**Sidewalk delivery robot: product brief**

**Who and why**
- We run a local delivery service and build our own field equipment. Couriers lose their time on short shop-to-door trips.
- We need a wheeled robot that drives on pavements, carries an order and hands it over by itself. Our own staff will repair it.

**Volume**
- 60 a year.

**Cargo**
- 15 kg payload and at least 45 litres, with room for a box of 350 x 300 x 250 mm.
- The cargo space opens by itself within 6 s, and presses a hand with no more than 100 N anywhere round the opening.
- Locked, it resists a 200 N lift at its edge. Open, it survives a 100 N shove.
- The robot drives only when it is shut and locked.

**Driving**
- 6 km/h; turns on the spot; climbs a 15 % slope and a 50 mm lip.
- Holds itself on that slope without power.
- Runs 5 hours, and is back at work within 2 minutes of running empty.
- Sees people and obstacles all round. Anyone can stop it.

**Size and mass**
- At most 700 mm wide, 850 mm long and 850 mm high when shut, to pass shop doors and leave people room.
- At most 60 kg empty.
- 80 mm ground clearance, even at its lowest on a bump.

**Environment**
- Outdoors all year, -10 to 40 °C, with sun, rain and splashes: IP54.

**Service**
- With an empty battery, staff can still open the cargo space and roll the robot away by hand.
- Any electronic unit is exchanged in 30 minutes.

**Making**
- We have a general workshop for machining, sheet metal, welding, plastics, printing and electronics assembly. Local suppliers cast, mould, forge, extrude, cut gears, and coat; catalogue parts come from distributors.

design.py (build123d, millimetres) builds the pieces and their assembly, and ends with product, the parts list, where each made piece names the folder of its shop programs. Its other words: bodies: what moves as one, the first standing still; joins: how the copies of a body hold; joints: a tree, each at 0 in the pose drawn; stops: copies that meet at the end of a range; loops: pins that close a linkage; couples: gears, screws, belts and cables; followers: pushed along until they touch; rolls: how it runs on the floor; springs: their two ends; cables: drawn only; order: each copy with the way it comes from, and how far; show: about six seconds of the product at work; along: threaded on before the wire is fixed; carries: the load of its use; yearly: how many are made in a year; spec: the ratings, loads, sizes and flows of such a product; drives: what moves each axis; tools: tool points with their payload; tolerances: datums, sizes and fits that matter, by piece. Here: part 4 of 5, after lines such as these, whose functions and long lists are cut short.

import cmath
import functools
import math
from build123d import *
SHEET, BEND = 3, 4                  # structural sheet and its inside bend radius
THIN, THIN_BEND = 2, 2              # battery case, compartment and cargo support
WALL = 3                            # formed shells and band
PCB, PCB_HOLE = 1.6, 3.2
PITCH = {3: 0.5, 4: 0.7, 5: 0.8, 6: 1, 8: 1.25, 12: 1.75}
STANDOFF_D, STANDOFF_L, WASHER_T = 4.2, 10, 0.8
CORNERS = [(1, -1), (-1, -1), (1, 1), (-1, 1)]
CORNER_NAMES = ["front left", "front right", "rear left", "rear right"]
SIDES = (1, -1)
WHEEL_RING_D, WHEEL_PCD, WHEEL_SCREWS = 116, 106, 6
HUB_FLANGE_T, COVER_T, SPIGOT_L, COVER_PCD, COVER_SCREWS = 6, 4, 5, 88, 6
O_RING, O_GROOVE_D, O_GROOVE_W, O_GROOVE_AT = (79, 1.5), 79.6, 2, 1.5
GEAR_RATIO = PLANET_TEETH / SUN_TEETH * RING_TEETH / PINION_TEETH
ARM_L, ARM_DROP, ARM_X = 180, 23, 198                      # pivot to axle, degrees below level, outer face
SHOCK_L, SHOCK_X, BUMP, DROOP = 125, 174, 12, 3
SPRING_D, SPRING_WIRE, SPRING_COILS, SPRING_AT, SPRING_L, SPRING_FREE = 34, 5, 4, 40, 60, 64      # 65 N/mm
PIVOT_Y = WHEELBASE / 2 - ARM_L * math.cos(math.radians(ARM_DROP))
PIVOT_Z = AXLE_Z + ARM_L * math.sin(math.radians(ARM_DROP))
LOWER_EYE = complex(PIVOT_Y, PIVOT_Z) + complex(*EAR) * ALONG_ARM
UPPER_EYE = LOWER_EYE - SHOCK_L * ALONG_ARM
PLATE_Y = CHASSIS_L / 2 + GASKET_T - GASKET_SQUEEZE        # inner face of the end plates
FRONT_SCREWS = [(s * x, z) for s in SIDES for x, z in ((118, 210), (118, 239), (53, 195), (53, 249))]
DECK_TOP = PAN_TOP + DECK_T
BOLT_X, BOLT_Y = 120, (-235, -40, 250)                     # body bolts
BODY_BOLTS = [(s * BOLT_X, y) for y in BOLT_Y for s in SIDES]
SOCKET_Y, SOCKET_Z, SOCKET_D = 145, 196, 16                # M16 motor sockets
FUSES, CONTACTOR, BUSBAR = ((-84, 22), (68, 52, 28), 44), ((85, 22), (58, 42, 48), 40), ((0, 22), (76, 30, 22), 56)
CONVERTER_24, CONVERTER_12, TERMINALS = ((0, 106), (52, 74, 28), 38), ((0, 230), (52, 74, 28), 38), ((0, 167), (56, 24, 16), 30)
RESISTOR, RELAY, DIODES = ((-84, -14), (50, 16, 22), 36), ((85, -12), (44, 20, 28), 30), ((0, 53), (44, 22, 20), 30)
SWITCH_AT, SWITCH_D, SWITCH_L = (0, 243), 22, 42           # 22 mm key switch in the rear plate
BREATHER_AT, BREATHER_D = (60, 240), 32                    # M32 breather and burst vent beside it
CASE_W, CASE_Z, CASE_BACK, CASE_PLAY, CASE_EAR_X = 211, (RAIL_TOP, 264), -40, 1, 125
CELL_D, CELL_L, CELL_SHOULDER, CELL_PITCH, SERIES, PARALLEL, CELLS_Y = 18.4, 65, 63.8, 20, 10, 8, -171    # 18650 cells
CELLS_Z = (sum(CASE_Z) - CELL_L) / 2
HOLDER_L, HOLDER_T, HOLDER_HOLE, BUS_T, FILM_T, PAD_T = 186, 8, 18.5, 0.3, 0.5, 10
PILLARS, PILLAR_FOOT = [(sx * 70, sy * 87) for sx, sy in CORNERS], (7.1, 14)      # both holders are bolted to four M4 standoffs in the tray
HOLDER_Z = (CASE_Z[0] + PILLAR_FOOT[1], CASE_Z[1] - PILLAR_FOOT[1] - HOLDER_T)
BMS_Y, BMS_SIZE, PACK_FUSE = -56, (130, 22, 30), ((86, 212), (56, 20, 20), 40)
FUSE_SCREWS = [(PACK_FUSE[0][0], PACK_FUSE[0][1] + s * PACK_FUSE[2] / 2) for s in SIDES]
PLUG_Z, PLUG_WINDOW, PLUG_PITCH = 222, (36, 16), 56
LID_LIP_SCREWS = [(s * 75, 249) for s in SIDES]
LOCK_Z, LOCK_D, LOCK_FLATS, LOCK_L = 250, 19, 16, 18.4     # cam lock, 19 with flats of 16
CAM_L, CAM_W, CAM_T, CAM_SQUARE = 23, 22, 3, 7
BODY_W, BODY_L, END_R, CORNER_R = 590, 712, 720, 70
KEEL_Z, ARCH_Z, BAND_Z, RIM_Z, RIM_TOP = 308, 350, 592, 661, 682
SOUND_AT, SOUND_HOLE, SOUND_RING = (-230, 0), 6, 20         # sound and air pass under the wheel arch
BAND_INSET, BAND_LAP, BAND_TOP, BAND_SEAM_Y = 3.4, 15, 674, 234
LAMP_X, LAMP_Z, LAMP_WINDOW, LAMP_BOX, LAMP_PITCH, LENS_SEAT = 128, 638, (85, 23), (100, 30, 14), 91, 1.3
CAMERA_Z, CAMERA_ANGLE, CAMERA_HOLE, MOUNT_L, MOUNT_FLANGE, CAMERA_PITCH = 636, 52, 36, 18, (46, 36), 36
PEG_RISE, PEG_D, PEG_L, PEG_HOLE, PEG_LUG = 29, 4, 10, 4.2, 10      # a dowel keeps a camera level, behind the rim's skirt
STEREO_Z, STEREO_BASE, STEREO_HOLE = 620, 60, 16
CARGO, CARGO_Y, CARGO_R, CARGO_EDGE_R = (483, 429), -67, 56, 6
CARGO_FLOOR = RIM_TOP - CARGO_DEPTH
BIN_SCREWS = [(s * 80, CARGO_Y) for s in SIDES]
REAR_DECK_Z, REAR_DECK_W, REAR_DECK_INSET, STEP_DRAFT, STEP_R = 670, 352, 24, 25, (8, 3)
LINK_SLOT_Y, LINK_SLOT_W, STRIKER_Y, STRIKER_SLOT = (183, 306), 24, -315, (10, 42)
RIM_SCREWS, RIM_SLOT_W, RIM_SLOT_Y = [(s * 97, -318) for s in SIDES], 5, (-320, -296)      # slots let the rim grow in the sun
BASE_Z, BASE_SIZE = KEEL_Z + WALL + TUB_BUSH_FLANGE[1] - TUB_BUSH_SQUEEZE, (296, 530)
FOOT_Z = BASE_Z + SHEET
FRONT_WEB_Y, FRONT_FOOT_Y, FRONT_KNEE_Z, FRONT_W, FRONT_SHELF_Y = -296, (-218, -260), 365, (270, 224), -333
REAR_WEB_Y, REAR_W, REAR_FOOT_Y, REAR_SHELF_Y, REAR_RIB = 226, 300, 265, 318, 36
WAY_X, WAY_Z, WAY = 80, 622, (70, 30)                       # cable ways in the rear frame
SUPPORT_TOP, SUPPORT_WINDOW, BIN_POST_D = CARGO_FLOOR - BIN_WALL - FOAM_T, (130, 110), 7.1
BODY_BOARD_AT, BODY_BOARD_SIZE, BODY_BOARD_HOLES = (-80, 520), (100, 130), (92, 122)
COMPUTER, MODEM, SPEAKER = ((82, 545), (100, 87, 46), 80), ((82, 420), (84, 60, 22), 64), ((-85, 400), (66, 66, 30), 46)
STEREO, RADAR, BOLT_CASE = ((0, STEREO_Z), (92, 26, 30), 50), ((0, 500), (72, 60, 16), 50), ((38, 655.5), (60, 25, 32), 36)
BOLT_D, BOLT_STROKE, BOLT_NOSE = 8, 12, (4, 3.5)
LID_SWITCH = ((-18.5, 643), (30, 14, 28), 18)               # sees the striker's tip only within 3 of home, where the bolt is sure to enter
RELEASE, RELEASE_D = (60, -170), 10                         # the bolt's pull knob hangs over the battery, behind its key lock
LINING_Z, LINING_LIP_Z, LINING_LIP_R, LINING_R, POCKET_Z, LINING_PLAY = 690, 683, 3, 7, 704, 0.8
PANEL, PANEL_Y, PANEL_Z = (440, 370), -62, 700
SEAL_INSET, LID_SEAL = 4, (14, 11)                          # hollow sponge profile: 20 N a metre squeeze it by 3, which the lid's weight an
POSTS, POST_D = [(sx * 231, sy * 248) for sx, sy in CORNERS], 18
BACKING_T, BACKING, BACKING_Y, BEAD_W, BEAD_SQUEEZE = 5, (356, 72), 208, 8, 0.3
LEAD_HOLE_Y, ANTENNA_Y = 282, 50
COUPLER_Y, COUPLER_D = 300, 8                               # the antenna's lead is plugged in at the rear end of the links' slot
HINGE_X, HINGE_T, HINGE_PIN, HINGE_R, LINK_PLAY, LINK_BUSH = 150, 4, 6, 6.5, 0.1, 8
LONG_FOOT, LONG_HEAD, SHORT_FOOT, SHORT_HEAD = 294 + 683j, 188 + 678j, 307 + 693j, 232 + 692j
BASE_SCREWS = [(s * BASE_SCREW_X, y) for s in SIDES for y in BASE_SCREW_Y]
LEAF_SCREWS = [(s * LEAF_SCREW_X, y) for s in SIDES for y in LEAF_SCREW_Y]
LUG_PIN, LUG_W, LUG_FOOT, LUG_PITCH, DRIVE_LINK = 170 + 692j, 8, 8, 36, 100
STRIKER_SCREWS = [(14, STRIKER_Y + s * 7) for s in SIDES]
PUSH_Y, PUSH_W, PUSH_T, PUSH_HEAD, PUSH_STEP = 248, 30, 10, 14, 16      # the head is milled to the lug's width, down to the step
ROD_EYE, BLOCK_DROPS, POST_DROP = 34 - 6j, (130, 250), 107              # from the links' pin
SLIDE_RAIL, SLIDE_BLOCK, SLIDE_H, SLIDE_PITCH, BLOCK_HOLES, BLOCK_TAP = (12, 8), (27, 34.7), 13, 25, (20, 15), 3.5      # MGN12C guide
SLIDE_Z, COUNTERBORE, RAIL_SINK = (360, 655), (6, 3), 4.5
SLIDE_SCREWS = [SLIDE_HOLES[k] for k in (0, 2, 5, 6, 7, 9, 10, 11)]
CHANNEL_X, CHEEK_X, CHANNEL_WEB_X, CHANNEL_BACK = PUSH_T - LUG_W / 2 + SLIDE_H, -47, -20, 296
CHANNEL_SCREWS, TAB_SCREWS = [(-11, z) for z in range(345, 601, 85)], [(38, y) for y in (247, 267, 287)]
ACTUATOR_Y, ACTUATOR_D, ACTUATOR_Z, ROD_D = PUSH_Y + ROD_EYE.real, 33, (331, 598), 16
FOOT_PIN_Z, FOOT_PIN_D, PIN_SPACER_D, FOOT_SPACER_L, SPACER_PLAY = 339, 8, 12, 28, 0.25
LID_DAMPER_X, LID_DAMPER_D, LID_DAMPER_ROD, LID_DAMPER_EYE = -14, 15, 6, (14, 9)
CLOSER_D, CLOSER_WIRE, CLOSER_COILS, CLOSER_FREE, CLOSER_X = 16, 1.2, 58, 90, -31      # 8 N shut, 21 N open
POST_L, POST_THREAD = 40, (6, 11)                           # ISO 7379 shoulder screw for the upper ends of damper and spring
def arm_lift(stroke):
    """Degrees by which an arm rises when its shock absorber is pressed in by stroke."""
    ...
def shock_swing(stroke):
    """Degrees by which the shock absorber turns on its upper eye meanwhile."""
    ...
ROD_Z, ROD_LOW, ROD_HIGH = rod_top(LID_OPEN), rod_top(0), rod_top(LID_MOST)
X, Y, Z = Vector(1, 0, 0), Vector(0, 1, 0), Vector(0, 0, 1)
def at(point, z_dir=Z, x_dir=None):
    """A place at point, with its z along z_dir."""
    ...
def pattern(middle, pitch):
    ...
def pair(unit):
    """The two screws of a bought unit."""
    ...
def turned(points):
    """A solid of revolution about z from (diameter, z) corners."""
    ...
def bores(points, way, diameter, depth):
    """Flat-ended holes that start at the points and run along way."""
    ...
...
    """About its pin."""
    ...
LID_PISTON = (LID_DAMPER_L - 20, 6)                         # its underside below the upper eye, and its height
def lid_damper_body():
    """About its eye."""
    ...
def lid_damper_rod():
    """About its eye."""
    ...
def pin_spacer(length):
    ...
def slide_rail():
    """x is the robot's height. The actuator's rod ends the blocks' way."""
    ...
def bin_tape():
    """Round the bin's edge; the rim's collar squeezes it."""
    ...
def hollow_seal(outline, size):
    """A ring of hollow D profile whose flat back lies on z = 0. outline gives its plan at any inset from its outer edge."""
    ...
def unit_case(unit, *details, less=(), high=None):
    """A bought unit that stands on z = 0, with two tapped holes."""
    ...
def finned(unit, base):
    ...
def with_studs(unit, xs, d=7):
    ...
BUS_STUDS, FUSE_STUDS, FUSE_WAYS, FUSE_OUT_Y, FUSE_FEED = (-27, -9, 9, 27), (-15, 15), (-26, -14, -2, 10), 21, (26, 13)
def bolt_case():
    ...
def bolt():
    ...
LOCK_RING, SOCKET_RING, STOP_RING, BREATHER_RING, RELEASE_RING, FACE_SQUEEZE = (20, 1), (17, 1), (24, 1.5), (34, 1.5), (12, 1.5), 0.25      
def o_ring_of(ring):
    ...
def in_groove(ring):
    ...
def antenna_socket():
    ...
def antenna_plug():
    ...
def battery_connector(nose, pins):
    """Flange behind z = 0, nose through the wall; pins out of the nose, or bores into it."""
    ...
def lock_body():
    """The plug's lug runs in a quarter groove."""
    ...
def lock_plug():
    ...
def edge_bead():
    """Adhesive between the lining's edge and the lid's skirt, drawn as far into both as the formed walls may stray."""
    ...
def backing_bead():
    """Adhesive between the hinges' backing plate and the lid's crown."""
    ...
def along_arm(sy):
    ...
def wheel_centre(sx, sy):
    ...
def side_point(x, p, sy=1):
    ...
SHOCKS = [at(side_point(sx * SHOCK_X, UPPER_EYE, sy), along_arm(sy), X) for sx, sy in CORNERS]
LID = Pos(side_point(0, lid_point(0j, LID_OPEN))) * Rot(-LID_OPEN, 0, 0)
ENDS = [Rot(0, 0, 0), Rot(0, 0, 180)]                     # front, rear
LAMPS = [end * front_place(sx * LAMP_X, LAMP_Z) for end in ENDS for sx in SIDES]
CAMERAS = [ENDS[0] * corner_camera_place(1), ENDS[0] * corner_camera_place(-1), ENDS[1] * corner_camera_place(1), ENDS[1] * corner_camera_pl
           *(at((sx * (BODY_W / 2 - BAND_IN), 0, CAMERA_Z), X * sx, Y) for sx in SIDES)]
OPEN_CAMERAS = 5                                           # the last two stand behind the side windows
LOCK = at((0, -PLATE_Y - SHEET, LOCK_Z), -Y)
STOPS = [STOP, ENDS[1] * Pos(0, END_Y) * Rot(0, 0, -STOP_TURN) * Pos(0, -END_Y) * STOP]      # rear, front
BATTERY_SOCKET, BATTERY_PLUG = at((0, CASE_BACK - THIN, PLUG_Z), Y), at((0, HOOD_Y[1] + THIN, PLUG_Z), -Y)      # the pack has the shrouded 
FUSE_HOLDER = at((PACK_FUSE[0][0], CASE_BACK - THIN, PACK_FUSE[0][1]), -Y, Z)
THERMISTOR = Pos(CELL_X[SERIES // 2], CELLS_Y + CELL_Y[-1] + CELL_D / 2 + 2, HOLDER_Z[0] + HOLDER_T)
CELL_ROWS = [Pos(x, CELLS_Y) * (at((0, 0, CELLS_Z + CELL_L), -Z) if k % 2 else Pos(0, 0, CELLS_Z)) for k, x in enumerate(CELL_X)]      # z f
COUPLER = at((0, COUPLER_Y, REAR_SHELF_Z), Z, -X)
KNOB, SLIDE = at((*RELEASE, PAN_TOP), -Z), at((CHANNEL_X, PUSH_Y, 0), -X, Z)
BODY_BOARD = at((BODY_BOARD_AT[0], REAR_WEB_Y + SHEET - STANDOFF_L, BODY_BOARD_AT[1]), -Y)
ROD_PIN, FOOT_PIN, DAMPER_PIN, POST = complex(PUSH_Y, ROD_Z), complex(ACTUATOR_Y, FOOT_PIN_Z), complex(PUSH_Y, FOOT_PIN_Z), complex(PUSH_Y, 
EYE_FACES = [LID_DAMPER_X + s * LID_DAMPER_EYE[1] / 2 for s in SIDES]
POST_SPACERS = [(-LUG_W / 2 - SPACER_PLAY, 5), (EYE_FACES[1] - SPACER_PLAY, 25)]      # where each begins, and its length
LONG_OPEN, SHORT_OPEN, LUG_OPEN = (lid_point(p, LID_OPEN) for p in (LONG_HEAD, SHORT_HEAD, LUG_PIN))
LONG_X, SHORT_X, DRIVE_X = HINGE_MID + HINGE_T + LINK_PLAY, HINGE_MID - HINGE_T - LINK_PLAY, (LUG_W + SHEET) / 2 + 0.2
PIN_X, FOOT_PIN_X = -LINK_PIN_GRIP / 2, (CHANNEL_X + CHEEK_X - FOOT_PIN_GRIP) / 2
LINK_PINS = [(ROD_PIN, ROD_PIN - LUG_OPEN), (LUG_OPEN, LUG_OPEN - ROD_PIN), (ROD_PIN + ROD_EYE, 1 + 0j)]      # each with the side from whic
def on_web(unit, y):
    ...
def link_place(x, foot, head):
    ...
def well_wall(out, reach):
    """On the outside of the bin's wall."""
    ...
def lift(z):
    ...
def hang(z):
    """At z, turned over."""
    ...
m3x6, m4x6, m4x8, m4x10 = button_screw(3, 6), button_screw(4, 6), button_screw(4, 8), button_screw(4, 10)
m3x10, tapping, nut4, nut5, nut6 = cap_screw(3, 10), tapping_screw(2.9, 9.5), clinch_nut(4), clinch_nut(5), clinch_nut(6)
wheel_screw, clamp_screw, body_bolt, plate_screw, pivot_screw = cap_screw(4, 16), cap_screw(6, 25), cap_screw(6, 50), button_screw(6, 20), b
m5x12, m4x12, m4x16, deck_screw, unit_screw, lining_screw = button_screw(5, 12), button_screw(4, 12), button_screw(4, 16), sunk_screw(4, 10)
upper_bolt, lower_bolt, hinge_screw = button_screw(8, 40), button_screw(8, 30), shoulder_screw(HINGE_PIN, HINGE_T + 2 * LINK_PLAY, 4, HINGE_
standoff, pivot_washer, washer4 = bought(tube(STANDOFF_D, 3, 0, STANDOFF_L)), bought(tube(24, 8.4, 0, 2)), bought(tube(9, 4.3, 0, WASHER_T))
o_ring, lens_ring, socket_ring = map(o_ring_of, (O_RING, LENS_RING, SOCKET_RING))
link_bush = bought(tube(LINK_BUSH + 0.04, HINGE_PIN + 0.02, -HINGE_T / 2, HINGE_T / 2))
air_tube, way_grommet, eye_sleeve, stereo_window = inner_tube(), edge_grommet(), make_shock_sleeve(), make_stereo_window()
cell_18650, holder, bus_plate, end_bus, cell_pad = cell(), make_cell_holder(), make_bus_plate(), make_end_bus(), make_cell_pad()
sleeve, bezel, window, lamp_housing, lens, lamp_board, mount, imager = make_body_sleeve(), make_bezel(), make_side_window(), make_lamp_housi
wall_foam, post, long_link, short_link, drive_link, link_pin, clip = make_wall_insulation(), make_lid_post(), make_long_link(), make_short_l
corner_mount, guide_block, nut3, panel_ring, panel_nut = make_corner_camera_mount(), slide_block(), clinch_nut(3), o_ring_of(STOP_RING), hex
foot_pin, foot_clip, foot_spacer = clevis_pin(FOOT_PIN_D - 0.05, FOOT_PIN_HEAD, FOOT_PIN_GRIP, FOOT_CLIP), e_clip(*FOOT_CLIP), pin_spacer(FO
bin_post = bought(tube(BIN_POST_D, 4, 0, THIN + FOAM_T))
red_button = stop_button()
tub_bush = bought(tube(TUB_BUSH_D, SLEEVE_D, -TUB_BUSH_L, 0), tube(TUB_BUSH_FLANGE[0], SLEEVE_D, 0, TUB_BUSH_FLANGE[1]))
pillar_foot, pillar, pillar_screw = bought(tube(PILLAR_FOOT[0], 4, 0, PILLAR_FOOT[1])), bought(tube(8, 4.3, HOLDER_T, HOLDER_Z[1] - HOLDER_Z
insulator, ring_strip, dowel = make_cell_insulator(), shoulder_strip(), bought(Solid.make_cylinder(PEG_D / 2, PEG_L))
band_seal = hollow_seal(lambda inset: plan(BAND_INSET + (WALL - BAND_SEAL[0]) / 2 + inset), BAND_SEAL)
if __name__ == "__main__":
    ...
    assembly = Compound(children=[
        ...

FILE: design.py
        *[at((x, THIN - PLATE_Y, z), Y) * nut4 for x, z in FRONT_SCREWS],  # Front plate nut
        *[at((x, -PLATE_Y - SHEET, z), -Y) * m4x8 for x, z in FRONT_SCREWS],  # Front plate screw
        *[at((x, CASE_BACK - THIN, z), -Y) * nut4 for x, z in LID_LIP_SCREWS],  # Battery cover nut
        *[at((x, CASE_BACK + THIN, z), Y) * m4x6 for x, z in LID_LIP_SCREWS],  # Battery cover screw with thread lock
        BATTERY_SOCKET * battery_connector(8.5, False),  # Battery socket-1
        FUSE_HOLDER * with_studs(PACK_FUSE, FUSE_STUDS),  # Main fuse-1
        *[at((x, CASE_BACK, z), Y) * m4x6 for x, z in FUSE_SCREWS],  # Fuse screw with thread lock
        *[row * Pos(0, y) * cell_18650 for row in CELL_ROWS for y in CELL_Y],  # Cell
        *[row * ring_strip for row in CELL_ROWS],  # Shoulder insulator
        *[Pos(0, CELLS_Y, z) * holder for z in HOLDER_Z],  # Cell holder
        *[Pos(x, CELLS_Y + y, CASE_Z[0]) * pillar_foot for x, y in PILLARS],  # Holder standoff
        *[Pos(x, CELLS_Y + y, HOLDER_Z[0]) * pillar for x, y in PILLARS],  # Holder spacer
        *[Pos(x, CELLS_Y + y, HOLDER_Z[1] + HOLDER_T) * pillar_screw for x, y in PILLARS],  # Holder screw with locking patch
        THERMISTOR * bought(Solid.make_cylinder(2, 10)),  # Thermistor-1
        *[Pos(x + CELL_PITCH / 2, CELLS_Y, CELLS_Z - BUS_T if k % 2 else CELLS_Z + CELL_L) * bus_plate for k, x in enumerate(CELL_X[:-1])],  # Bus plate
        *[Pos(x, CELLS_Y, CELLS_Z - BUS_T) * end_bus for x in (CELL_X[0], CELL_X[-1])],  # End bus
        *[Pos(0, CELLS_Y, z) * insulator for z in (CELLS_Z - BUS_T - FILM_T, CELLS_Z + CELL_L + BUS_T)],  # Cell insulator
        *[Pos(0, CELLS_Y, z) * cell_pad for z in (CELLS_Z - BUS_T - FILM_T - PAD_T, CELLS_Z + CELL_L + BUS_T + FILM_T)],  # Cell pad
        Pos(0, BMS_Y, CASE_Z[0] + THIN) * bought(extrude(rounded(*BMS_SIZE[:2], 2), BMS_SIZE[2])),  # Battery management board-1
        LOCK * lock_body(),  # Key lock body-1
        LOCK * lock_plug(),  # Key lock plug-1
        LOCK * in_groove(LOCK_RING) * o_ring_of(LOCK_RING),  # Key lock O-ring-1
        LOCK * hang(-SHEET) * hex_nut(LOCK_D, 22, 3),  # Key lock nut-1
        LOCK * lift(-LOCK_L - 0.2 - CAM_T) * make_lock_cam(),  # Lock cam-1
        LOCK * hang(-LOCK_L - 0.2 - CAM_T) * washer4,  # Lock washer-1
        LOCK * hang(-LOCK_L - 1 - CAM_T) * m4x6,  # Lock screw with thread lock-1

        lift(KEEL_Z) * Rot(0, 180, 0) * make_plinth(),  # Plinth-1
        *[Pos(x, y, DECK_TOP) * sleeve for x, y in BODY_BOLTS],  # Body sleeve
        lift(0) * make_tub(),  # Tub-1
        *[Pos(x, y, KEEL_Z + WALL) * tub_bush for x, y in BODY_BOLTS],  # Tub bush
        Pos(*SOUND_AT, ARCH_Z + WALL - 0.3) * bought(turned([(32, 0), (44, 0), (44, 2), (0, 2), (0, 1.7), (32, 1.7)])),  # Vent membrane-1
        lift(BASE_Z) * make_base_plate(),  # Base plate-1
        *[Pos(x, y, FOOT_Z + (THIN if y == BOLT_Y[1] else SHEET)) * body_bolt for x, y in BODY_BOLTS],  # Body bolt with locking patch
        *[place * red_button for place in STOPS],  # Emergency stop button
        *[place * in_groove(STOP_RING) * panel_ring for place in STOPS],  # Stop button O-ring
        *[place * hang(-WALL - 0.2) * panel_nut for place in STOPS],  # Stop button nut
        lift(0) * make_cargo_support(),  # Cargo support-1
        *[Pos(x, y, SUPPORT_TOP - THIN) * bin_post for x, y in BIN_SCREWS],  # Bin standoff
        Pos(0, CARGO_Y, SUPPORT_TOP) * make_floor_insulation(),  # Floor insulation-1
        lift(0) * make_front_frame(),  # Front frame-1
        *[at((x, y, RIM_TOP - WALL - SHEET), -Z) * nut4 for x, y in RIM_SCREWS],  # Rim nut
        on_web(STEREO, FRONT_WEB_Y) * unit_case(STEREO, *bores([(sx * STEREO_BASE / 2, 0, 30) for sx in SIDES], Z, 14, 21)),  # Stereo camera-1
        on_web(RADAR, FRONT_WEB_Y) * unit_case(RADAR),  # Radar-1
        on_web(BOLT_CASE, FRONT_WEB_Y) * bolt_case(),  # Lid lock solenoid-1
        on_web(BOLT_CASE, FRONT_WEB_Y) * bolt(),  # Lid lock bolt-1
        on_web(LID_SWITCH, FRONT_WEB_Y) * unit_case(LID_SWITCH),  # Lid switch-1
        *[at((x, FRONT_WEB_Y + SHEET, z), Y) * m4x8 for unit in FRONT_UNITS for x, z in pair(unit)],  # Front unit screw with locking patch
        lift(0) * make_rear_frame(),  # Rear frame-1
        *[at((sx * WAY_X, REAR_WEB_Y + SHEET / 2, WAY_Z), Y) * way_grommet for sx in SIDES],  # Edge grommet
        *[at((x, y, REAR_SHELF_Z - SHEET), -Z) * nut5 for x, y in BASE_SCREWS],  # Hinge nut
        *[at((x, REAR_WEB_Y + SHEET, z), -Y) * standoff for x, z in BODY_STANDOFFS],  # Body board standoff
        BODY_BOARD * make_body_board(),  # Body board-1
        *[BODY_BOARD * Pos(x, y, PCB) * m3x6 for x, y in pattern((0, 0), BODY_BOARD_HOLES)],  # Body board screw with locking patch
        on_web(COMPUTER, REAR_WEB_Y) * finned(COMPUTER, 28),  # Vision computer-1
        on_web(MODEM, REAR_WEB_Y) * unit_case(MODEM),  # Modem-1
        on_web(SPEAKER, REAR_WEB_Y) * unit_case(SPEAKER, less=[turned([(0, 20), (18, 18), (56, 30), (0, 30)])]),  # Speaker-1
        *[at((x, REAR_WEB_Y + SHEET, z), Y) * m4x8 for unit in (COMPUTER, MODEM, SPEAKER) for x, z in pair(unit)],  # Rear unit screw with locking patch
        lift(0) * make_guide_channel(),  # Guide channel-1
        *[at((x, REAR_WEB_Y + 2 * SHEET, z), Y) * nut4 for x, z in CHANNEL_SCREWS],  # Channel nut
        *[at((x, REAR_WEB_Y, z), -Y) * m4x8 for x, z in CHANNEL_SCREWS],  # Channel screw with locking patch
        *[Pos(x, y) * hang(TAB_Z - SHEET) * nut4 for x, y in TAB_SCREWS],  # Tab nut
        *[Pos(x, y, REAR_SHELF_Z) * deck_screw for x, y in TAB_SCREWS],  # Tab screw with locking patch
        SLIDE * slide_rail(),  # Guide rail-1
        *[SLIDE * Pos(z, 0) * hang(-SHEET) * nut3 for z in SLIDE_SCREWS],  # Guide rail nut
        *[SLIDE * Pos(z, 0, SLIDE_RAIL[1] - RAIL_SINK) * m3x10 for z in SLIDE_SCREWS],  # Guide rail screw with locking patch
        *[SLIDE * Pos(ROD_Z - drop, 0) * guide_block for drop in BLOCK_DROPS],  # Guide block
        at(side_point(0, ROD_PIN), X, Y) * make_push_bar(),  # Push bar-1
        *[at((COUNTERBORE[1] - LUG_W / 2, PUSH_Y + y, ROD_Z + z), -X) * m3x10 for y, z in BLOCK_SCREWS],  # Guide block screw with locking patch
        at(side_point(-LUG_W / 2, POST), -X) * shoulder_screw(FOOT_PIN_D, POST_L, *POST_THREAD, 13, 5.5, 4),  # Damper screw with locking patch-1
        at(side_point(POST_SPACERS[0][0], POST), -X) * pin_spacer(POST_SPACERS[0][1]),  # Short damper spacer-1
        at(side_point(POST_SPACERS[1][0], POST), -X) * pin_spacer(POST_SPACERS[1][1]),  # Long damper spacer-1
        Pos(side_point(LID_DAMPER_X, DAMPER_PIN)) * lid_damper_body(),  # Lid damper-1
        Pos(side_point(LID_DAMPER_X, POST)) * lid_damper_rod(),  # Lid damper rod-1
        Pos(CLOSER_X, PUSH_Y, CLOSER_Z[0]) * make_closing_spring(),  # Closing spring-1
        Pos(0, ACTUATOR_Y) * actuator_case(),  # Lid actuator-1
        Pos(side_point(0, ROD_PIN + ROD_EYE)) * actuator_nut(),  # Lid actuator nut-1
        Pos(side_point(0, ROD_PIN + ROD_EYE)) * actuator_rod(),  # Lid actuator rod-1
        *[at(side_point(FOOT_PIN_X, p), X) * foot_pin for p in (FOOT_PIN, DAMPER_PIN)],  # Foot pin
        *[at(side_point(x, p), X) * foot_spacer for x, p in ((CHEEK_X + SPACER_PLAY, FOOT_PIN), (CHEEK_X + SPACER_PLAY, DAMPER_PIN), (EYE_FACES[0] + SPACER_PLAY, DAMPER_PIN))],  # Foot pin spacer
        *[at(side_point(FOOT_PIN_X + FOOT_PIN_GRIP, p), X, -Z) * foot_clip for p in (FOOT_PIN, DAMPER_PIN)],  # Foot pin clip
        COUPLER * antenna_socket(),  # Antenna socket-1
        COUPLER * hang(-SHEET) * hex_nut(COUPLER_D, 13, 4),  # Antenna socket nut-1
        COUPLER * antenna_plug(),  # Antenna plug-1

        ENDS[0] * make_front_band(),  # Front band-1
        ENDS[1] * make_rear_band(),  # Rear band-1
        *[end * bezel for end in ENDS],  # Bezel
        *[at((sx * (BODY_W / 2 - BAND_IN), 0, (BAND_Z - BAND_LAP + BAND_TOP) / 2), X * sx) * window for sx in SIDES],  # Side window
        *[place * stereo_window for place in STEREO_WINDOWS],  # Stereo window
        lift(BAND_TOP) * band_seal,  # Band seal-1
        *[place * lamp_housing for place in LAMPS],  # Lamp housing
        *[place * lift(-LENS_SEAT - 0.1) * lens for place in LAMPS[:2]],  # Front lamp lens
        *[place * lift(-LENS_SEAT - 0.1) * lens for place in LAMPS[2:]],  # Rear lamp lens
        *[place * lift(-LAMP_BOX[2] - PCB) * lamp_board for place in LAMPS],  # Lamp board
        *[place * Pos(x, y) * hang(-LAMP_BOX[2] - PCB) * tapping for place in LAMPS for x, y in LAMP_HOLES],  # Lamp screw
        *[place * corner_mount for place in CAMERAS[:4]],  # Corner camera mount
        *[place * mount for place in CAMERAS[4:]],  # Camera mount
        *[place * Pos(PEG_RISE, 0, -PEG_L) * dowel for place in CAMERAS[:OPEN_CAMERAS]],  # Camera dowel
        *[place * imager for place in CAMERAS],  # Camera
        *[place * lift(LENS_RING_Z + LENS_RING_SEAT[1] / 2) * lens_ring for place in CAMERAS[:OPEN_CAMERAS]],  # Lens O-ring
        *[place * Pos(sx * CAMERA_PITCH / 2, 0) * hang(MOUNT_BACK - 2) * tapping for place in CAMERAS for sx in SIDES],  # Camera screw
        lift(0) * make_rim(),  # Rim and liner-1
        lift(0) * make_cargo_bin(),  # Cargo bin-1
        lift(0) * bin_tape(),  # Bin seal-1
        *[Pos(x, y, CARGO_FLOOR) * m4x10 for x, y in BIN_SCREWS],  # Bin screw
        *[well_wall(out, reach) * wall_foam for out, reach in ((X, CARGO[0] / 2), (-X, CARGO[0] / 2), (Y, CARGO[1] / 2))],  # Wall insulation
        *[Pos(x, y, RIM_TOP) * washer4 for x, y in RIM_SCREWS],  # Rim washer
        *[Pos(x, y, RIM_TOP + WASHER_T) * m4x10 for x, y in RIM_SCREWS],  # Rim screw with locking patch

        lift(0) * make_left_hinge_base(),  # Left hinge base-1
        lift(0) * make_right_hinge_base(),  # Right hinge base-1
        *[Pos(x, y, REAR_DECK_Z + HINGE_T) * m5x12 for x, y in BASE_SCREWS],  # Hinge base screw with locking patch
        *[link_place(sx * LONG_X, LONG_FOOT, LONG_OPEN) * long_link for sx in SIDES],  # Long hinge link
        *[link_place(sx * SHORT_X, SHORT_FOOT, SHORT_OPEN) * short_link for sx in SIDES],  # Short hinge link

        *[at(side_point(sx * x, p), X) * link_bush for sx in SIDES for x, pins in ((LONG_X, (LONG_FOOT, LONG_OPEN)), (SHORT_X, (SHORT_FOOT, SHORT_OPEN))) for p in pins],  # Link bush
        *[at(side_point(sx * x, p), X * sx * way) * hinge_screw for sx in SIDES
          for x, way, pins in ((HINGE_X, 1, (LONG_FOOT, LONG_OPEN)), (HINGE_X - HINGE_T, -1, (SHORT_FOOT, SHORT_OPEN))) for p in pins],  # Hinge screw with thread lock
        LID * make_left_hinge_leaf(),  # Left hinge leaf-1
        LID * make_right_hinge_leaf(),  # Right hinge leaf-1
        *[LID * Pos(x, y) * hang(POCKET_Z - HINGE_T) * m5x12 for x, y in LEAF_SCREWS],  # Hinge leaf screw with locking patch
        LID * make_lid_skin(),  # Lid skin-1
        LID * make_lid_lining(),  # Lid lining-1
        LID * hang(LINING_Z) * hollow_seal(lambda inset: plan(SEAL_INSET + inset), LID_SEAL),  # Lid seal-1
        *[LID * at((x, y, LINING_Z + WALL), Z, downhill(x, y)) * post for x, y in POSTS],  # Lid post
        *[LID * Pos(x, y) * hang(LINING_Z) * lining_screw for x, y in POSTS],  # Lining screw
        LID * Pos(0, BACKING_Y, POCKET_Z + WALL) * make_hinge_backing(),  # Hinge backing plate-1
        LID * Pos(*STRIKER_BACKING_AT, LINING_Z + WALL) * make_striker_backing(),  # Striker backing plate-1
        LID * edge_bead(),  # Lid edge adhesive-1
        LID * backing_bead(),  # Backing plate adhesive-1
        LID * make_striker(),  # Striker-1
        *[LID * Pos(x, y) * hang(LINING_Z - SHEET) * m4x10 for x, y in STRIKER_SCREWS],  # Striker screw with locking patch
        LID * at(side_point(0, LUG_PIN), X, Y) * make_lid_lug(),  # Lid lug-1
        *[LID * Pos(x, y) * hang(POCKET_Z - LUG_FOOT) * m4x16 for x, y in LUG_SCREWS],  # Lug screw with locking patch
        LID * Pos(0, ANTENNA_Y, PANEL_Z + WALL) * bought(turned([(0, 0), (54, 0), (54, 8), (46, 13), (0, 13)])),  # Positioning antenna-1
        *[link_place(sx * DRIVE_X, ROD_PIN, LUG_OPEN) * drive_link for sx in SIDES],  # Drive link
        *[at(side_point(PIN_X, p), X) * link_pin for p, _ in LINK_PINS],  # Link pin
        *[at(side_point(-PIN_X, p), X, side_point(0, -way)) * clip for p, way in LINK_PINS],  # Link clip
    ])


# ================================================================ product
def made(name, material, finish, folder=None, **more):
    return name, {"folder": folder or name.lower().replace(" ", "_"), "material": material, "finish": finish, **more}


def buy(name, what, finish=None, material=None, grams=None, **more):
    return name, {key: value for key, value in {"bought": what, "finish": finish, "material": material, "grams": grams, **more}.items() if value}


def thread(male, d, start, end, pitch=None):
    return {"male": male, "d": d, "pitch": pitch or PITCH[d], "from": list(start), "to": list(end)}


def unit_threads(unit):
    return [thread(False, 4, (sx * unit[2] / 2, 0, 0), (sx * unit[2] / 2, 0, UNIT_TAP)) for sx in SIDES]


def ids(name, count, k=0):
    """The k-th lot of count copies."""
    return [f"{name}-{k * count + i + 1}" for i in range(count)]


def each(names, k):
    return [f"{name}-{k + 1}" for name in names]


def put(copies, way=None, travel=40, **more):
    step = {"put": [copies] if isinstance(copies, str) else copies, **more}
    return {**step, "from": list(way), "travel": travel} if way else step


def group(name, steps):
    return {"group": name, "steps": steps}


AL_SHEET, AL_BAR, STAINLESS, GEAR_STEEL = "aluminium 5052-H32", "aluminium 6061-T6", "stainless steel 304", "case-hardening steel 16MnCr5"
BRIGHT, STEEL, WHITE, BLACK, GREY, DARK = "aluminium", "stainless steel", "#e9e7f2 plastic", "black plastic", "#4a5661 paint", "#1c1d20 paint"
MOTOR = "frameless outer-rotor motor 69 x 20, 36 V 220 W, 0.2 N m/A, 1.7 N m rated, 4 N m peak, with Hall sensors, encoder and thermistor"
GEAR_SET = "planetary reducer set 11.78:1 with stepped planets, modules 0.6 and 0.8, case-hardened, 55 N m, knurled ring and sun, splined carrier"
BRAKE = "spring-applied holding brake 24 V 6 W, 1 N m, with armature and counter plate"
DAMPER = "coil-over damper 125 x 15 stroke, bushed eyes 12 x 16, with bump rubber"
ACTUATOR = f"push-only in-line linear actuator 24 V 20 W, 200 N, {STROKE:.0f} stroke, rod loose on its nut, with a friction brake, an overload clutch of 300 N, Hall encoder, end switches and suppression"
LID_DAMPER = f"oil damper {LID_DAMPER_D}/{LID_DAMPER_ROD} without gas force, {STROKE + 4:.0f} stroke, 30 N at 30 mm/s both ways, eyes 8"
GUIDE = "stainless miniature linear guide MGN12C, rail 295, two blocks"
LID_LOCK = "bistable solenoid bolt 24 V 8 W, 12 stroke, with position switch and an eye for a release cable"
KEY_LOCK = "sealed cam lock 19 x 16 flats, 90 degrees, IP65"
CONNECTOR = "3-pole self-aligning blind-mate battery connector 60 V 80 A"
CONNECTOR_THREADS = [thread(False, 4, (sx * PLUG_PITCH / 2, 0, 0), (sx * PLUG_PITCH / 2, 0, -5)) for sx in SIDES]
LOCKED, PATCHED = "{} screw with thread lock".format, "{} screw with locking patch".format      # a dry patch near ASA, which liquid thread lock crazes
SCREWS = {
    "CLINCH M4": ["Deck nut", "Compartment nut", "Tray nut", "Front plate nut", "Battery cover nut", "Rim nut", "Channel nut", "Tab nut"],
    "CLINCH M3": ["Guide rail nut"], "CLINCH M5": ["Hinge nut"], "CLINCH M6": ["Body nut", "Wall nut"], "STANDOFF M4x14": ["Holder standoff"], "STANDOFF M4x12": ["Bin standoff"],
    "STANDOFF M3x10": ["Driver standoff", "Body board standoff"], "ISO7380 M3x6": [PATCHED("Driver"), PATCHED("Body board")],
    "ISO7380 M4x6": [LOCKED("Connector"), LOCKED("Battery cover"), LOCKED("Lock"), LOCKED("Fuse")], "ISO7380 M4x8": [PATCHED("Front unit"), PATCHED("Rear unit"), PATCHED("Channel")],
    "ISO7380 M4x10": [PATCHED("Rim"), PATCHED("Striker")], "ISO7380 M4x16": [PATCHED("Lug")], "ISO10642 M4x8": [LOCKED("Tray unit")], "ISO10642 M4x10": [LOCKED("Deck"), PATCHED("Tab")],
    "ISO7380 M5x12": [PATCHED("Hinge base"), PATCHED("Hinge leaf")], "ISO7380 M6x20": [LOCKED("Suspension plate")],
    "ISO7380 M8x16": [LOCKED("Pivot")], "ISO4762 M3x10": [LOCKED("Inner cover"), LOCKED("Outer cover"), PATCHED("Guide rail"), PATCHED("Guide block")],
    "ISO4762 M4x16": [LOCKED("Wheel")], "ISO4762 M4x70": [PATCHED("Holder")], "ISO4762 M6x25": [LOCKED("Axle cap")], "ISO4762 M6x50": ["Body bolt with locking patch"],
    "TAPPING 2.9x9.5": ["Lamp screw", "Camera screw"], "TAPPING 3.5x13": ["Lining screw"], "ISO4035 M10": ["Release knob nut"], "ISO2338 4x10": ["Camera dowel"],
    "ISO4032 M12": ["Pivot nut with thread lock"], "ISO7089 M12": ["Pivot nut washer"], "ISO7089 M4": ["Lock washer", "Rim washer"], "DIN6799 5": ["Link clip"], "DIN6799 6": ["Foot pin clip"],
}
SEALING_SCREWS = {8: ["Compartment screw", "Front plate screw"], 10: ["Frame screw", "Tray screw", "Bin screw"], 12: ["Rail screw", "Rear plate screw"]}      # all that pierce the chassis' skin or the bin
PIECES = dict([
    made("Tub", "ASA", "#ff5514 plastic"), made("Rim and liner", "ASA", WHITE), made("Cargo bin", "ASA", WHITE), made("Lid skin", "ASA", WHITE), made("Lid lining", "ASA", WHITE),
    made("Front band", "ASA", BLACK), made("Rear band", "ASA", BLACK), made("Bezel", "ASA", "#26272a plastic"), made("Side window", "acrylic", "#191812 plastic"),
    made("Front lamp lens", "acrylic", "#2be06a plastic", "lamp_lens"), made("Rear lamp lens", "acrylic", "#c81e1e plastic", "lamp_lens"),
    made("Lamp housing", "PA12", BLACK), made("Corner camera mount", "PA12", BLACK), made("Camera mount", "PA12", BLACK), made("Lid post", "PA12", WHITE),
    made("Cell holder", "ABS V0", BLACK), made("Cell insulator", "PC V0", BLACK),
    made("Lamp board", "FR4", "green"), made("Motor driver board", "FR4", "green"), made("Body board", "FR4", "green"),
    made("Plinth", "HDPE", BLACK), made("Drawer rail", "acetal (POM)", WHITE), made("Pivot bush", "acetal (POM)", BLACK),
    made("End gasket", "foam", "black rubber"), made("Stereo window", "acrylic", "clear"),
    *(made(name, "foam", "#b9bcc0 plastic") for name in ("Floor insulation", "Wall insulation", "Cell pad")),
    *(made(name, AL_SHEET, BRIGHT) for name in ("Chassis pan", "Deck", "Power tray", "Battery compartment", "Battery tray", "Battery cover", "Base plate", "Front frame", "Rear frame", "Cargo support",
                                                "Guide channel")),
    made("Front plate", AL_SHEET, GREY), made("Rear plate", AL_SHEET, GREY),
    *(made(name, AL_BAR, BRIGHT) for name in ("End frame", "Suspension plate", "Swing arm A", "Swing arm B", "Axle cap", "Shock spacer", "Body sleeve", "Hub cap", "Lid lug",
                                              "Hinge backing plate", "Striker backing plate", "Push bar")),
    *(made(name, AL_BAR, DARK) for name in ("Hub shell", "Inner hub cover", "Outer hub cover")), made("Wheel", "aluminium A356", BRIGHT),
    made("Axle", "alloy steel 42CrMo4", "zinc steel"), made("Rotor cup", "free-cutting steel 11SMnPb30", "zinc steel"), made("Spring", "spring steel", DARK),
    *(made(name, "stainless steel 420", STEEL) for name in ("Pivot pin", "Long hinge link", "Short hinge link")),
    *(made(name, "stainless steel 303", STEEL) for name in ("Shock sleeve", "Link pin")), made("Striker", STAINLESS, DARK), made("Closing spring", "stainless spring steel 301", STEEL),
    *(made(name, STAINLESS, STEEL) for name in ("Left hinge base", "Right hinge base", "Left hinge leaf", "Right hinge leaf", "Drive link", "Spring retainer", "Lock cam")),
    made("Bus plate", "copper", "copper"), made("End bus", "copper", "copper"),

    *(buy(name, size, STEEL) for size, names in SCREWS.items() for name in names),
    buy(LOCKED("Lower shock"), "ISO7380 M8x30", "zinc steel"), buy(LOCKED("Upper shock"), "ISO7380 M8x40", "zinc steel"),      # class 10.9
    buy("Holder spacer", "spacer 8 x 4.3 x 44", WHITE, "PA6-GF30"), buy("Thermistor", "NTC thermistor 10k", BLACK, "PA6", 1),
    buy("Shoulder insulator", "self-adhesive fish-paper insulating strip, eight rings at 20", "#3f7f5f plastic", "card"),
    buy(PATCHED("Damper"), "ISO 7379 shoulder screw 8 x 40, M6", STEEL, STAINLESS, threads=[thread(True, POST_THREAD[0], (0, 0, 0), (0, 0, -POST_THREAD[1]))]),
    buy("Foot pin", "clevis pin 8, grip 73, grooved for a clip", STEEL, "stainless steel 303"),
    *(buy(f"{name} spacer", f"spacer 12 x 8.2 x {length}", WHITE, "PA6") for name, length in (("Foot pin", FOOT_SPACER_L), ("Short damper", POST_SPACERS[0][1]), ("Long damper", POST_SPACERS[1][1]))),
    buy("Lid damper", LID_DAMPER, DARK, "mild steel S235", 75), buy("Lid damper rod", LID_DAMPER, "chrome", "steel C45", 45),
    buy("Bin seal", "self-adhesive closed-cell foam tape 10 x 3, white", "#e9e7f2 rubber", "foam"),
    buy("Guide rail", GUIDE, STEEL, "stainless steel 420", 192),
    buy("Guide block", GUIDE, STEEL, "stainless steel 420", 34, threads=[thread(False, 3, (x, y, SLIDE_H), (x, y, SLIDE_H - BLOCK_TAP)) for y, x in pattern((0, 0), BLOCK_HOLES)]),
    buy("Lid seal", "self-adhesive hollow D seal 14 x 11, soft EPDM sponge, 20 N/m at 3 of squeeze, joined to a ring", "black rubber", "foam"),
    buy("Band seal", "self-adhesive hollow D seal 5 x 4.5, EPDM sponge, joined to a ring", "black rubber", "foam"),
    buy("Drawer seal", "self-adhesive hollow D seal 8 x 4.5, soft EPDM, 40 N/m at 1 of squeeze, joined to a ring", "black rubber", "rubber EPDM"),
    buy("Tub bush", "top-hat isolating bush 14 x 20, flange 32 x 6, EPDM 40 Shore A", "black rubber", "rubber EPDM"),
    *(buy(name, f"button head sealing screw M4 x {length}, with a captive O-ring under its head and a locking patch", STEEL, STAINLESS, threads=[thread(True, 4, (0, 0, 0), (0, 0, -length))])
      for length, names in SEALING_SCREWS.items() for name in names),
    buy("Pivot washer", "ISO 7093 large washer M8", STEEL, STAINLESS), buy("Gasket stop", "spacer 7 x 4.3 x 3.5", BRIGHT, AL_BAR),
    buy(LOCKED("Hinge"), "hardened low-head shoulder screw 6 x 4.2, M4", STEEL, "stainless steel 420", threads=[thread(True, 4, (0, 0, 0), (0, 0, -HINGE_T))]),
    *(buy(f"{name} bearing {ring} ring", f"BEARING {size}") for name, size in (("Inner", 6002), ("Outer", 6900), ("Rotor", 6801)) for ring in ("inner", "outer")),
    buy("Link bush", "PTFE-lined bronze-backed sleeve bearing 6 x 8 x 4", "bronze", "phosphor bronze"), buy("Lead grommet", "sleeve grommet 7 x 8.5 x 40, silicone", "black rubber", "silicone"),
    buy("Shaft seal", "radial shaft seal 15 x 26 x 4, NBR", "black rubber", "rubber NBR"),
    *(buy(f"{name} O-ring", f"ORING {bore}x{cord}") for name, (bore, cord) in (("Hub", O_RING), ("Lens", LENS_RING), ("Socket", SOCKET_RING), ("Key lock", LOCK_RING), ("Stop button", STOP_RING),
                                                                              ("Key switch", STOP_RING), ("Breather", BREATHER_RING), ("Release knob", RELEASE_RING), ("Rescue socket", SOCKET_RING))),
    buy("Edge grommet", "edge grommet strip for 3 mm sheet, EPDM", "black rubber", "rubber EPDM"),
    buy("Vent membrane", "self-adhesive acoustic vent 44, ePTFE on a foam ring, IP67", "black rubber", "foam", 1),
    *(buy(name, "bead of elastic polyurethane adhesive", "#e9e7f2 rubber", "rubber") for name in ("Lid edge adhesive", "Backing plate adhesive")),
    buy("Tyre", "knobby tyre 12 x 2.125 (54-203)", "#2b2b2c rubber", "rubber NR", 520), buy("Inner tube", "inner tube 12 x 2.125 with bent Schrader valve", "black rubber", "rubber", 100),
    buy("Motor stator", MOTOR, "copper", "copper", 500), buy("Motor rotor", MOTOR, "nickel", "mild steel S235", 77), buy("Hall encoder board", MOTOR, "#17703a plastic", "FR4", 6),
    buy("Sun gear", GEAR_SET, "blackened steel", GEAR_STEEL, 12), buy("Planet carrier", GEAR_SET, STEEL, GEAR_STEEL, 230), buy("Ring gear", GEAR_SET, "blackened steel", GEAR_STEEL, 125),
    buy("Brake magnet", BRAKE, "zinc steel", "mild steel S235", 260), buy("Brake disc", BRAKE, "blackened steel", "steel C45", 36),
    buy("Damper body", DAMPER, DARK, AL_BAR, 90), buy("Damper rod", DAMPER, "chrome", "steel C45", 55), buy("Bump rubber", DAMPER, "black rubber", "rubber", 5),
    buy("Motor socket", "keyed hybrid panel socket M16, 3 poles of 16 A and 10 of 2 A, IP67", "nickel", "brass C360", 22, threads=[thread(True, SOCKET_D, (0, 0, 0), (0, 0, -10), 1.5)]),
    buy("Rescue socket", "keyed panel socket M16, 2 poles of 5 A, IP67 unmated", "nickel", "brass C360", 20, threads=[thread(True, SOCKET_D, (0, 0, 0), (0, 0, -10), 1.5)]),
    *(buy(name, "lock nut M16 x 1.5", "nickel", "brass C360", threads=[thread(False, SOCKET_D, (0, 0, 0), (0, 0, 3), 1.5)]) for name in ("Socket nut", "Rescue socket nut")),
    buy("Antenna socket", "keyed push-pull coaxial bulkhead socket M8, 50 ohm, IP67", "nickel", "brass C360", threads=[thread(True, COUPLER_D, (0, 0, 0), (0, 0, -10), 0.75)]),
    buy("Antenna socket nut", "lock nut M8 x 0.75", "nickel", "brass C360", threads=[thread(False, COUPLER_D, (0, 0, 0), (0, 0, 4), 0.75)]),
    buy("Antenna plug", "keyed push-pull coaxial angle plug, 50 ohm, IP67", BLACK, "PA6", 4),
    buy("Motor plug", "keyed hybrid push-pull angle plug, 3 poles of 16 A and 10 of 2 A, IP67", BLACK, "PA6", 18), buy("Grommet", "sealing grommet 20 for five leads of 2.5 to 5, EPDM", "black rubber", "rubber EPDM"),
    buy("Main fuse", "fuse 58 V 70 A in a bolt-down holder", "#b02a20 plastic", "PA6", 35, threads=unit_threads(PACK_FUSE)),
    buy("Fuse block", "split-bus fuse block 58 V 80 A, with blade fuses: four of 20 A, two of 7.5 A, two of 2 A", "#b02a20 plastic", "PA6", 90, threads=unit_threads(FUSES)),
    buy("Drive contactor", "contactor 48 V 100 A with a mirror contact, coil 24 V 3 W", BLACK, "PA6", 210, threads=unit_threads(CONTACTOR)),
    buy("Terminal block", "4-stud terminal block 100 A, all studs on one bar", "#30343a plastic", "PA6", 70, threads=unit_threads(BUSBAR)),
    buy("Control terminal block", "8-pole terminal block 10 A", "#30343a plastic", "PA6", 30, threads=unit_threads(TERMINALS)),
    buy("Pre-charge resistor", "wirewound resistor 10 ohm 25 W in an aluminium case", "brass", AL_BAR, 16, threads=unit_threads(RESISTOR)),
    buy("Pre-charge relay", "relay 60 V DC 5 A, normally open, coil 24 V 0.4 W", BLACK, "PA6", 25, threads=unit_threads(RELAY)),
    buy("Diode module", "dual Schottky diode module 100 V 10 A, common cathode, insulated base", BLACK, "PA6", 30, threads=unit_threads(DIODES)),
    buy("Lid switch", "inductive proximity switch in a block case, range 5, NPN, 5 to 30 V", "#d9a21b plastic", "PA6", 20, threads=unit_threads(LID_SWITCH)),
    buy("Key switch", "key switch 22 mm, three positions, 4 poles of 60 V 2 A, IP67", "chrome", "zinc", 60, threads=[thread(True, SWITCH_D, (0, 0, 0), (0, 0, -14), 1)]),
    buy("Breather", "screw-in breather vent M32 x 1.5, IP67, with an ePTFE membrane that bursts at 0.15 bar", BLACK, "PA6", threads=[thread(True, BREATHER_D, (0, 0, 0), (0, 0, -10), 1.5)]),
    buy("Breather nut", "lock nut M32 x 1.5", BLACK, "PA6", threads=[thread(False, BREATHER_D, (0, 0, 0), (0, 0, 5), 1.5)]),
    buy("Release knob", "pull cable 4 x 650 with knob and sealed bulkhead fitting M10", "#d01818 plastic", "brass C360", threads=[thread(True, RELEASE_D, (0, 0, 0), (0, 0, -12), 1.5)]),
    buy("Converter 24 V", "DC-DC converter 36 V to 24 V 5 A", BRIGHT, AL_BAR, 200, threads=unit_threads(CONVERTER_24)),
    buy("Converter 12 V", "DC-DC converter 36 V to 12 V 8 A", BRIGHT, AL_BAR, 200, threads=unit_threads(CONVERTER_12)),
    buy("Cell", "lithium-ion cell 18650, 3.6 V 3 Ah, nickel-plated steel can", "nickel", "steel DC01", 46),
    buy("Battery management board", "battery management board for a Li-ion pack 36 V 24 Ah 864 Wh, 80 A, with protection, ten cell inputs, thermistor, thermal fuse, pre-charge and enable input",
        "#17703a plastic", "FR4", 130),
    buy("Battery plug", CONNECTOR + ", plug", BLACK, "PA6", 35, threads=CONNECTOR_THREADS), buy("Battery socket", CONNECTOR + ", socket", BLACK, "PA6", 35, threads=CONNECTOR_THREADS),
    buy("Key lock body", KEY_LOCK, "chrome", "zinc", threads=[thread(True, LOCK_D, (0, 0, 0), (0, 0, -LOCK_L), 1)]),
    buy("Key lock plug", KEY_LOCK, "chrome", "zinc", threads=[thread(False, 4, (0, 0, -LOCK_L - 0.2 - CAM_T), (0, 0, 6.8 - LOCK_L - CAM_T))]),
    buy("Key lock nut", "lock nut M19 x 1", "zinc steel", "mild steel S235", threads=[thread(False, LOCK_D, (0, 0, 0), (0, 0, 3), 1)]),
    buy("Emergency stop button", "emergency stop button 22 mm, 2 NC contacts, IP65", "#d01818 plastic", "PA6", 45, threads=[thread(True, 22, (0, 0, 0), (0, 0, -14), 1)]),
    *(buy(f"{name} nut", "lock nut M22 x 1", BLACK, "PA6", threads=[thread(False, SWITCH_D, (0, 0, 0), (0, 0, 5), 1)]) for name in ("Stop button", "Key switch")),
    buy("Stereo camera", "stereo camera module, 60 base, USB 5 V 2 W", BLACK, AL_BAR, 90, threads=unit_threads(STEREO)),
    buy("Camera", "wide-angle camera module with M12 lens, USB 5 V 1 W", "#0c0d12 plastic", "PC", 20),
    buy("Radar", "77 GHz radar module, USB 5 V 2 W", "#30343a plastic", "PC", 80, threads=unit_threads(RADAR)),
    buy("Vision computer", "vision computer 100 x 87 with heat sink, CAN and inertial sensor, 12 V 25 W", "#33363b paint", AL_BAR, 420, threads=unit_threads(COMPUTER)),
    buy("Modem", "LTE modem and satellite receiver with built-in LTE antenna, USB 5 V 4 W", "#3d5a80 plastic", "ABS", 110, threads=unit_threads(MODEM)),
    buy("Speaker", "speaker with amplifier, USB 5 V 3 W", BLACK, "ABS", 120, threads=unit_threads(SPEAKER)),
    buy("Positioning antenna", "active GNSS patch antenna 3.3 V", BLACK, "ABS", 40),
    buy("Lid lock solenoid", LID_LOCK, "zinc steel", "mild steel S235", 150, threads=unit_threads(BOLT_CASE)), buy("Lid lock bolt", LID_LOCK, STEEL, STAINLESS, 18),
    buy("Lid actuator", ACTUATOR, "#8d9196 paint", AL_BAR, 600), buy("Lid actuator nut", ACTUATOR, WHITE, "acetal (POM)", 25), buy("Lid actuator rod", ACTUATOR, STEEL, AL_BAR, 95),
])

ARM_COPIES = ["Swing arm A-1", "Swing arm B-1", "Swing arm B-2", "Swing arm A-2"]
INNER_SCREW, OUTER_SCREW, WHEEL_SCREW, HINGE_SCREW, UPPER_SCREW, LOWER_SCREW, PIVOT_SCREW, CAP_SCREW = map(
    LOCKED, ("Inner cover", "Outer cover", "Wheel", "Hinge", "Upper shock", "Lower shock", "Pivot", "Axle cap"))
bodies, joins, joints, stops, loops, couples, springs, drives, running_gear = {"chassis": []}, [], [], [], [], [], [], [], []
ACROSS = list(X)

# ---------------------------------------------------------------- the four corners
for k, ((sx, sy), corner) in enumerate(zip(CORNERS, CORNER_NAMES)):
    one = lambda name: f"{name}-{k + 1}"
    arm, wheel, rotor, damper, rod = (f"{corner} {name}" for name in ("arm", "wheel", "rotor", "damper", "damper rod"))
    out, along, centre = X * sx, along_arm(sy), list(wheel_centre(sx, sy))
    rotor_in, rotor_out = ids("Rotor bearing inner ring", 2, k), ids("Rotor bearing outer ring", 2, k)
    bushes, o_rings, (upper_sleeve, lower_sleeve) = ids("Pivot bush", 2, k), ids("Hub O-ring", 2, k), ids("Shock sleeve", 8)[k::4]
    bodies[arm] = [ARM_COPIES[k], *bushes, *ids(CAP_SCREW, 4, k), *rotor_in, lower_sleeve,
                   *each(["Axle cap", LOWER_SCREW, "Axle", "Lead grommet", "Motor stator", "Hall encoder board", "Brake magnet", "Planet carrier", "Inner bearing inner ring", "Outer bearing inner ring"], k)]
    bodies[wheel] = [*each(["Hub shell", "Inner hub cover", "Outer hub cover", "Hub cap", "Ring gear", "Shaft seal", "Inner bearing outer ring", "Outer bearing outer ring", "Wheel", "Tyre", "Inner tube"], k),
                     *o_rings, *ids(INNER_SCREW, COVER_SCREWS, k), *ids(OUTER_SCREW, COVER_SCREWS, k), *ids(WHEEL_SCREW, WHEEL_SCREWS, k)]
    bodies[rotor] = [*each(["Rotor cup", "Motor rotor", "Sun gear", "Brake disc"], k), *rotor_out]
    bodies[damper], bodies[rod] = each(["Damper body", "Bump rubber", "Spring"], k), each(["Damper rod", "Spring retainer"], k)
    joins += [[a, b, "press"] for a, b in [
        *((bush, ARM_COPIES[k]) for bush in bushes), (one("Lead grommet"), one("Axle")), (one("Ring gear"), one("Hub shell")),
        *((copy, one("Rotor cup")) for copy in [one("Sun gear"), *rotor_out]), (one("Outer bearing outer ring"), one("Outer hub cover")),
        *((copy, one("Inner hub cover")) for copy in each(["Shaft seal", "Inner bearing outer ring"], k)),
        (one("Hub cap"), one("Outer hub cover")),           # sealed with retaining compound as well
        # The standing inner rings are a close slide fit (h5): the shell's pair between shoulders, the rotor's with retaining compound
        *((copy, one("Axle")) for copy in [*each(["Inner bearing inner ring", "Outer bearing inner ring"], k), *rotor_in]),
        (one("Tyre"), one("Wheel")),                        # the tube's air presses the beads on the rim
        (one("Motor plug"), one("Motor socket"))]]          # latched by its push-pull sleeve
    joins += [[one("Motor rotor"), one("Rotor cup"), "glue"],
              *([copy, one("Axle"), "glue"] for copy in each(["Motor stator", "Planet carrier", "Brake magnet"], k))]      # retaining compound; the spline and two flats take the torque
    joints += [
        {"name": arm, "type": "hinge", "on": "chassis", "moves": arm, "at": [sx * ARM_X, sy * PIVOT_Y, PIVOT_Z], "axis": [sy, 0, 0], "range": [arm_lift(-DROOP), arm_lift(BUMP)],
         "holds_by": "load"},                               # it floats where its spring bears the robot's weight
        {"name": wheel, "type": "hinge", "on": arm, "moves": wheel, "at": centre, "axis": ACROSS},
        {"name": rotor, "type": "hinge", "on": arm, "moves": rotor, "at": centre, "axis": ACROSS},
        {"name": damper, "type": "hinge", "on": "chassis", "moves": damper, "at": list(side_point(sx * SHOCK_X, UPPER_EYE, sy)), "axis": [sy, 0, 0], "range": [shock_swing(-DROOP), shock_swing(BUMP)]},
        {"name": rod, "type": "slide", "on": damper, "moves": rod, "at": list(side_point(sx * SHOCK_X, UPPER_EYE, sy)), "axis": list(along), "range": [-BUMP, DROOP]}]
    loops.append({"between": [rod, arm], "at": list(side_point(sx * SHOCK_X, LOWER_EYE, sy)), "axis": ACROSS})
    stops += [{"joint": joint, "at": end, "between": each(["Damper rod", "Damper body"], k)}
              for stroke in (-DROOP, BUMP) for joint, end in ((arm, arm_lift(stroke)), (damper, shock_swing(stroke)), (rod, -stroke))]
    couples.append({"follows": rotor, "drive": wheel, "ratio": -GEAR_RATIO, "between": each(["Sun gear", "Ring gear"], k), "unit": True})
    springs.append({"copy": one("Spring"), "from": [damper, list((SHOCKS[k] * lift(SPRING_AT)).position)], "to": [rod, list((SHOCKS[k] * lift(SPRING_AT + SPRING_L)).position)]})
    drives.append({"joint": wheel, "by": each(["Motor stator", "Motor rotor"], k), "rated": 19, "peak": 45, "speed": 640, "brake": True})      # 6 km/h; the brake holds 12 N m
    running_gear += [
        group(f"{corner} inner cover", [put(one("Inner hub cover")), put(each(["Inner bearing inner ring", "Inner bearing outer ring"], k), out), put(one("Shaft seal"), -out),
                                        put(o_rings[0], out)]),
        group(f"{corner} outer cover", [put(one("Outer hub cover")), put(each(["Outer bearing inner ring", "Outer bearing outer ring"], k), -out), put(one("Hub cap"), out), put(o_rings[1], -out)]),
        group(f"{corner} tyred wheel", [put(one("Wheel")), put(one("Inner tube"), in_place="opened"), put(one("Tyre"), in_place="opened")]),
        # Every press fit is made on the bench, with the hub or flange backed up, so that no force passes through a bearing's balls
        group(f"{corner} rotor", [put(one("Rotor cup")), *(put([a, b], out, 20) for a, b in zip(rotor_in, rotor_out)), put(one("Sun gear"), out, 20), put(one("Motor rotor"), -out)]),
        group(f"{corner} geared shell", [put(one("Hub shell")), put(each(["Planet carrier", "Ring gear"], k), out, 50)]),
        group(f"{corner} hub", [
            put(one("Axle")), put(one("Lead grommet"), -out, 55), put(each(["Motor stator", "Hall encoder board"], k), out, 90), put(f"@{corner} rotor", out, 80),
            put(each(["Brake magnet", "Brake disc"], k), -out, 80), put(f"@{corner} inner cover", -out, 80), put(f"@{corner} geared shell", out, 110),
            put(ids(INNER_SCREW, COVER_SCREWS, k), -out), put(f"@{corner} outer cover", out), put(ids(OUTER_SCREW, COVER_SCREWS, k), out),
            put(f"@{corner} tyred wheel", out, 110), put(ids(WHEEL_SCREW, WHEEL_SCREWS, k), out)]),
        group(f"{corner} shock", [put(each(["Damper body", "Damper rod", "Bump rubber"], k)), put(one("Spring"), along, 110),
                                  put(one("Spring retainer"), path=[list(-along * (SHEET + 0.5)), [-40, 0, 0]])]),
        group(f"{corner} swing arm", [put(ARM_COPIES[k]), put(bushes[0], out), put(bushes[1], -out), put(f"@{corner} shock", -out), put(lower_sleeve, -out), put(one(LOWER_SCREW), -out),
                                      put(f"@{corner} hub", along, 60), put(one("Axle cap"), along), put(ids(CAP_SCREW, 4, k), along)]),
        put(one("Shock spacer"), out), put(f"@{corner} swing arm", out, 80), put(upper_sleeve, out, 20), put(one(UPPER_SCREW), out, 45),
        put(one("Pivot washer"), out, 10), put(one(PIVOT_SCREW), out, 25), put(one("Motor plug"), out, 12)]

# ---------------------------------------------------------------- lid: two four-bar hinges, pushed up through a pair of links
bodies["lid"] = ["Lid skin-1", "Lid lining-1", "Lid seal-1", "Left hinge leaf-1", "Right hinge leaf-1", "Hinge backing plate-1", "Striker backing plate-1", "Striker-1", "Lid lug-1",
                 "Positioning antenna-1", "Lid edge adhesive-1", "Backing plate adhesive-1", *ids("Lid post", 4), *ids("Lining screw", 4),
                 *ids(PATCHED("Hinge leaf"), 4), *ids(PATCHED("Striker"), 2), *ids(PATCHED("Lug"), 2), *ids(HINGE_SCREW, 8)[1::2]]
bodies["actuator case"], bodies["actuator nut"], bodies["actuator rod"] = ["Lid actuator-1"], ["Lid actuator nut-1"], ["Lid actuator rod-1", "Link pin-3", "Link clip-3"]
bodies["lid damper"], bodies["lid damper rod"], bodies["lid bolt"] = ["Lid damper-1"], ["Lid damper rod-1"], ["Lid lock bolt-1"]
bodies["push bar"] = ["Push bar-1", *ids("Guide block", 2), *ids(PATCHED("Guide block"), len(BLOCK_SCREWS)), "Damper screw with locking patch-1", "Short damper spacer-1", "Long damper spacer-1"]
bodies["drive link"] = [*ids("Drive link", 2), *ids("Link pin", 2), *ids("Link clip", 2)]
NUT_FACE, SEATED, SHUT = list(side_point(0, ROD_PIN + ROD_EYE) + Z * ROD_FOOT), {"pinch relief": 0}, {"lid actuator": ROD_LOW - ROD_Z}      # seated: the rod rests on its nut
joints += [{"name": "actuator foot", "type": "hinge", "on": "chassis", "moves": "actuator case", "at": list(side_point(0, FOOT_PIN)), "axis": ACROSS},
           {"name": "lid actuator", "type": "slide", "on": "actuator case", "moves": "actuator nut", "at": NUT_FACE, "axis": list(Z), "range": [ROD_LOW - ROD_Z, ROD_HIGH - ROD_Z], "after": SEATED},
           {"name": "pinch relief", "type": "slide", "on": "actuator nut", "moves": "actuator rod", "at": NUT_FACE, "axis": list(Z), "range": [0, STROKE], "after": SHUT},
           {"name": "push bar", "type": "slide", "on": "chassis", "moves": "push bar", "at": [CHANNEL_X - SLIDE_RAIL[1], PUSH_Y, ROD_Z - BLOCK_DROPS[0]], "axis": list(Z)},
           {"name": "lid damper", "type": "hinge", "on": "chassis", "moves": "lid damper", "at": list(side_point(LID_DAMPER_X, DAMPER_PIN)), "axis": ACROSS},
           {"name": "lid damper rod", "type": "slide", "on": "lid damper", "moves": "lid damper rod", "at": list(side_point(LID_DAMPER_X, POST) - Z * LID_PISTON[0]), "axis": list(Z)},
           {"name": "drive link", "type": "hinge", "on": "push bar", "moves": "drive link", "at": list(side_point(0, ROD_PIN)), "axis": ACROSS},
           {"name": "lid bolt", "type": "slide", "on": "chassis", "moves": "lid bolt", "at": [0, STRIKER_Y, BOLT_CASE[0][1]], "axis": list(-X), "range": [0, BOLT_STROKE], "after": SHUT}]
for k, (sx, side) in enumerate(zip(SIDES, ("left", "right"))):
    for name, x, foot, head in (("long", LONG_X, LONG_FOOT, LONG_OPEN), ("short", SHORT_X, SHORT_FOOT, SHORT_OPEN)):
        link_body = f"{side} {name} link"
        bodies[link_body] = [f"{name.capitalize()} hinge link-{k + 1}", *ids("Link bush", 2, 2 * k + (name == "short"))]
        joins += [[bush, bodies[link_body][0], "press"] for bush in bodies[link_body][1:]]
        joints.append({"name": link_body, "type": "hinge", "on": "chassis", "moves": link_body, "at": list(side_point(sx * x, foot)), "axis": list(-X)})
        if link_body == "left long link":
            joints.append({"name": "lid", "type": "hinge", "on": link_body, "moves": "lid", "at": list(side_point(sx * x, head)), "axis": list(-X)})
        else:
            loops.append({"between": [link_body, "lid"], "at": list(side_point(sx * x, head)), "axis": ACROSS})
loops += [{"between": list(linked), "at": list(side_point(x, pin)), "axis": ACROSS}
          for *linked, x, pin in (("drive link", "lid", 0, LUG_OPEN), ("actuator rod", "push bar", 0, ROD_PIN + ROD_EYE), ("lid damper rod", "push bar", LID_DAMPER_X, POST))]
stops += [{"joint": "lid actuator", "at": z - ROD_Z, "between": ["Lid actuator nut-1", "Lid actuator-1"]} for z in (ROD_LOW, ROD_HIGH)]
stops += [{"joint": "pinch relief", "at": end, "between": ["Lid actuator rod-1", other]} for end, other in ((0, "Lid actuator nut-1"), (STROKE, "Lid actuator-1"))]
followers = [{"joint": "pinch relief", "between": ["Lid actuator rod-1", "Lid actuator nut-1"], "toward": -1}]
springs.append({"copy": "Closing spring-1", "from": ["chassis", [CLOSER_X, PUSH_Y, CLOSER_Z[0]]], "to": ["push bar", [CLOSER_X, PUSH_Y, CLOSER_Z[1]]]})
stops += [{"joint": "lid bolt", "at": end, "between": ["Lid lock bolt-1", "Lid lock solenoid-1"]} for end in (0, BOLT_STROKE)]
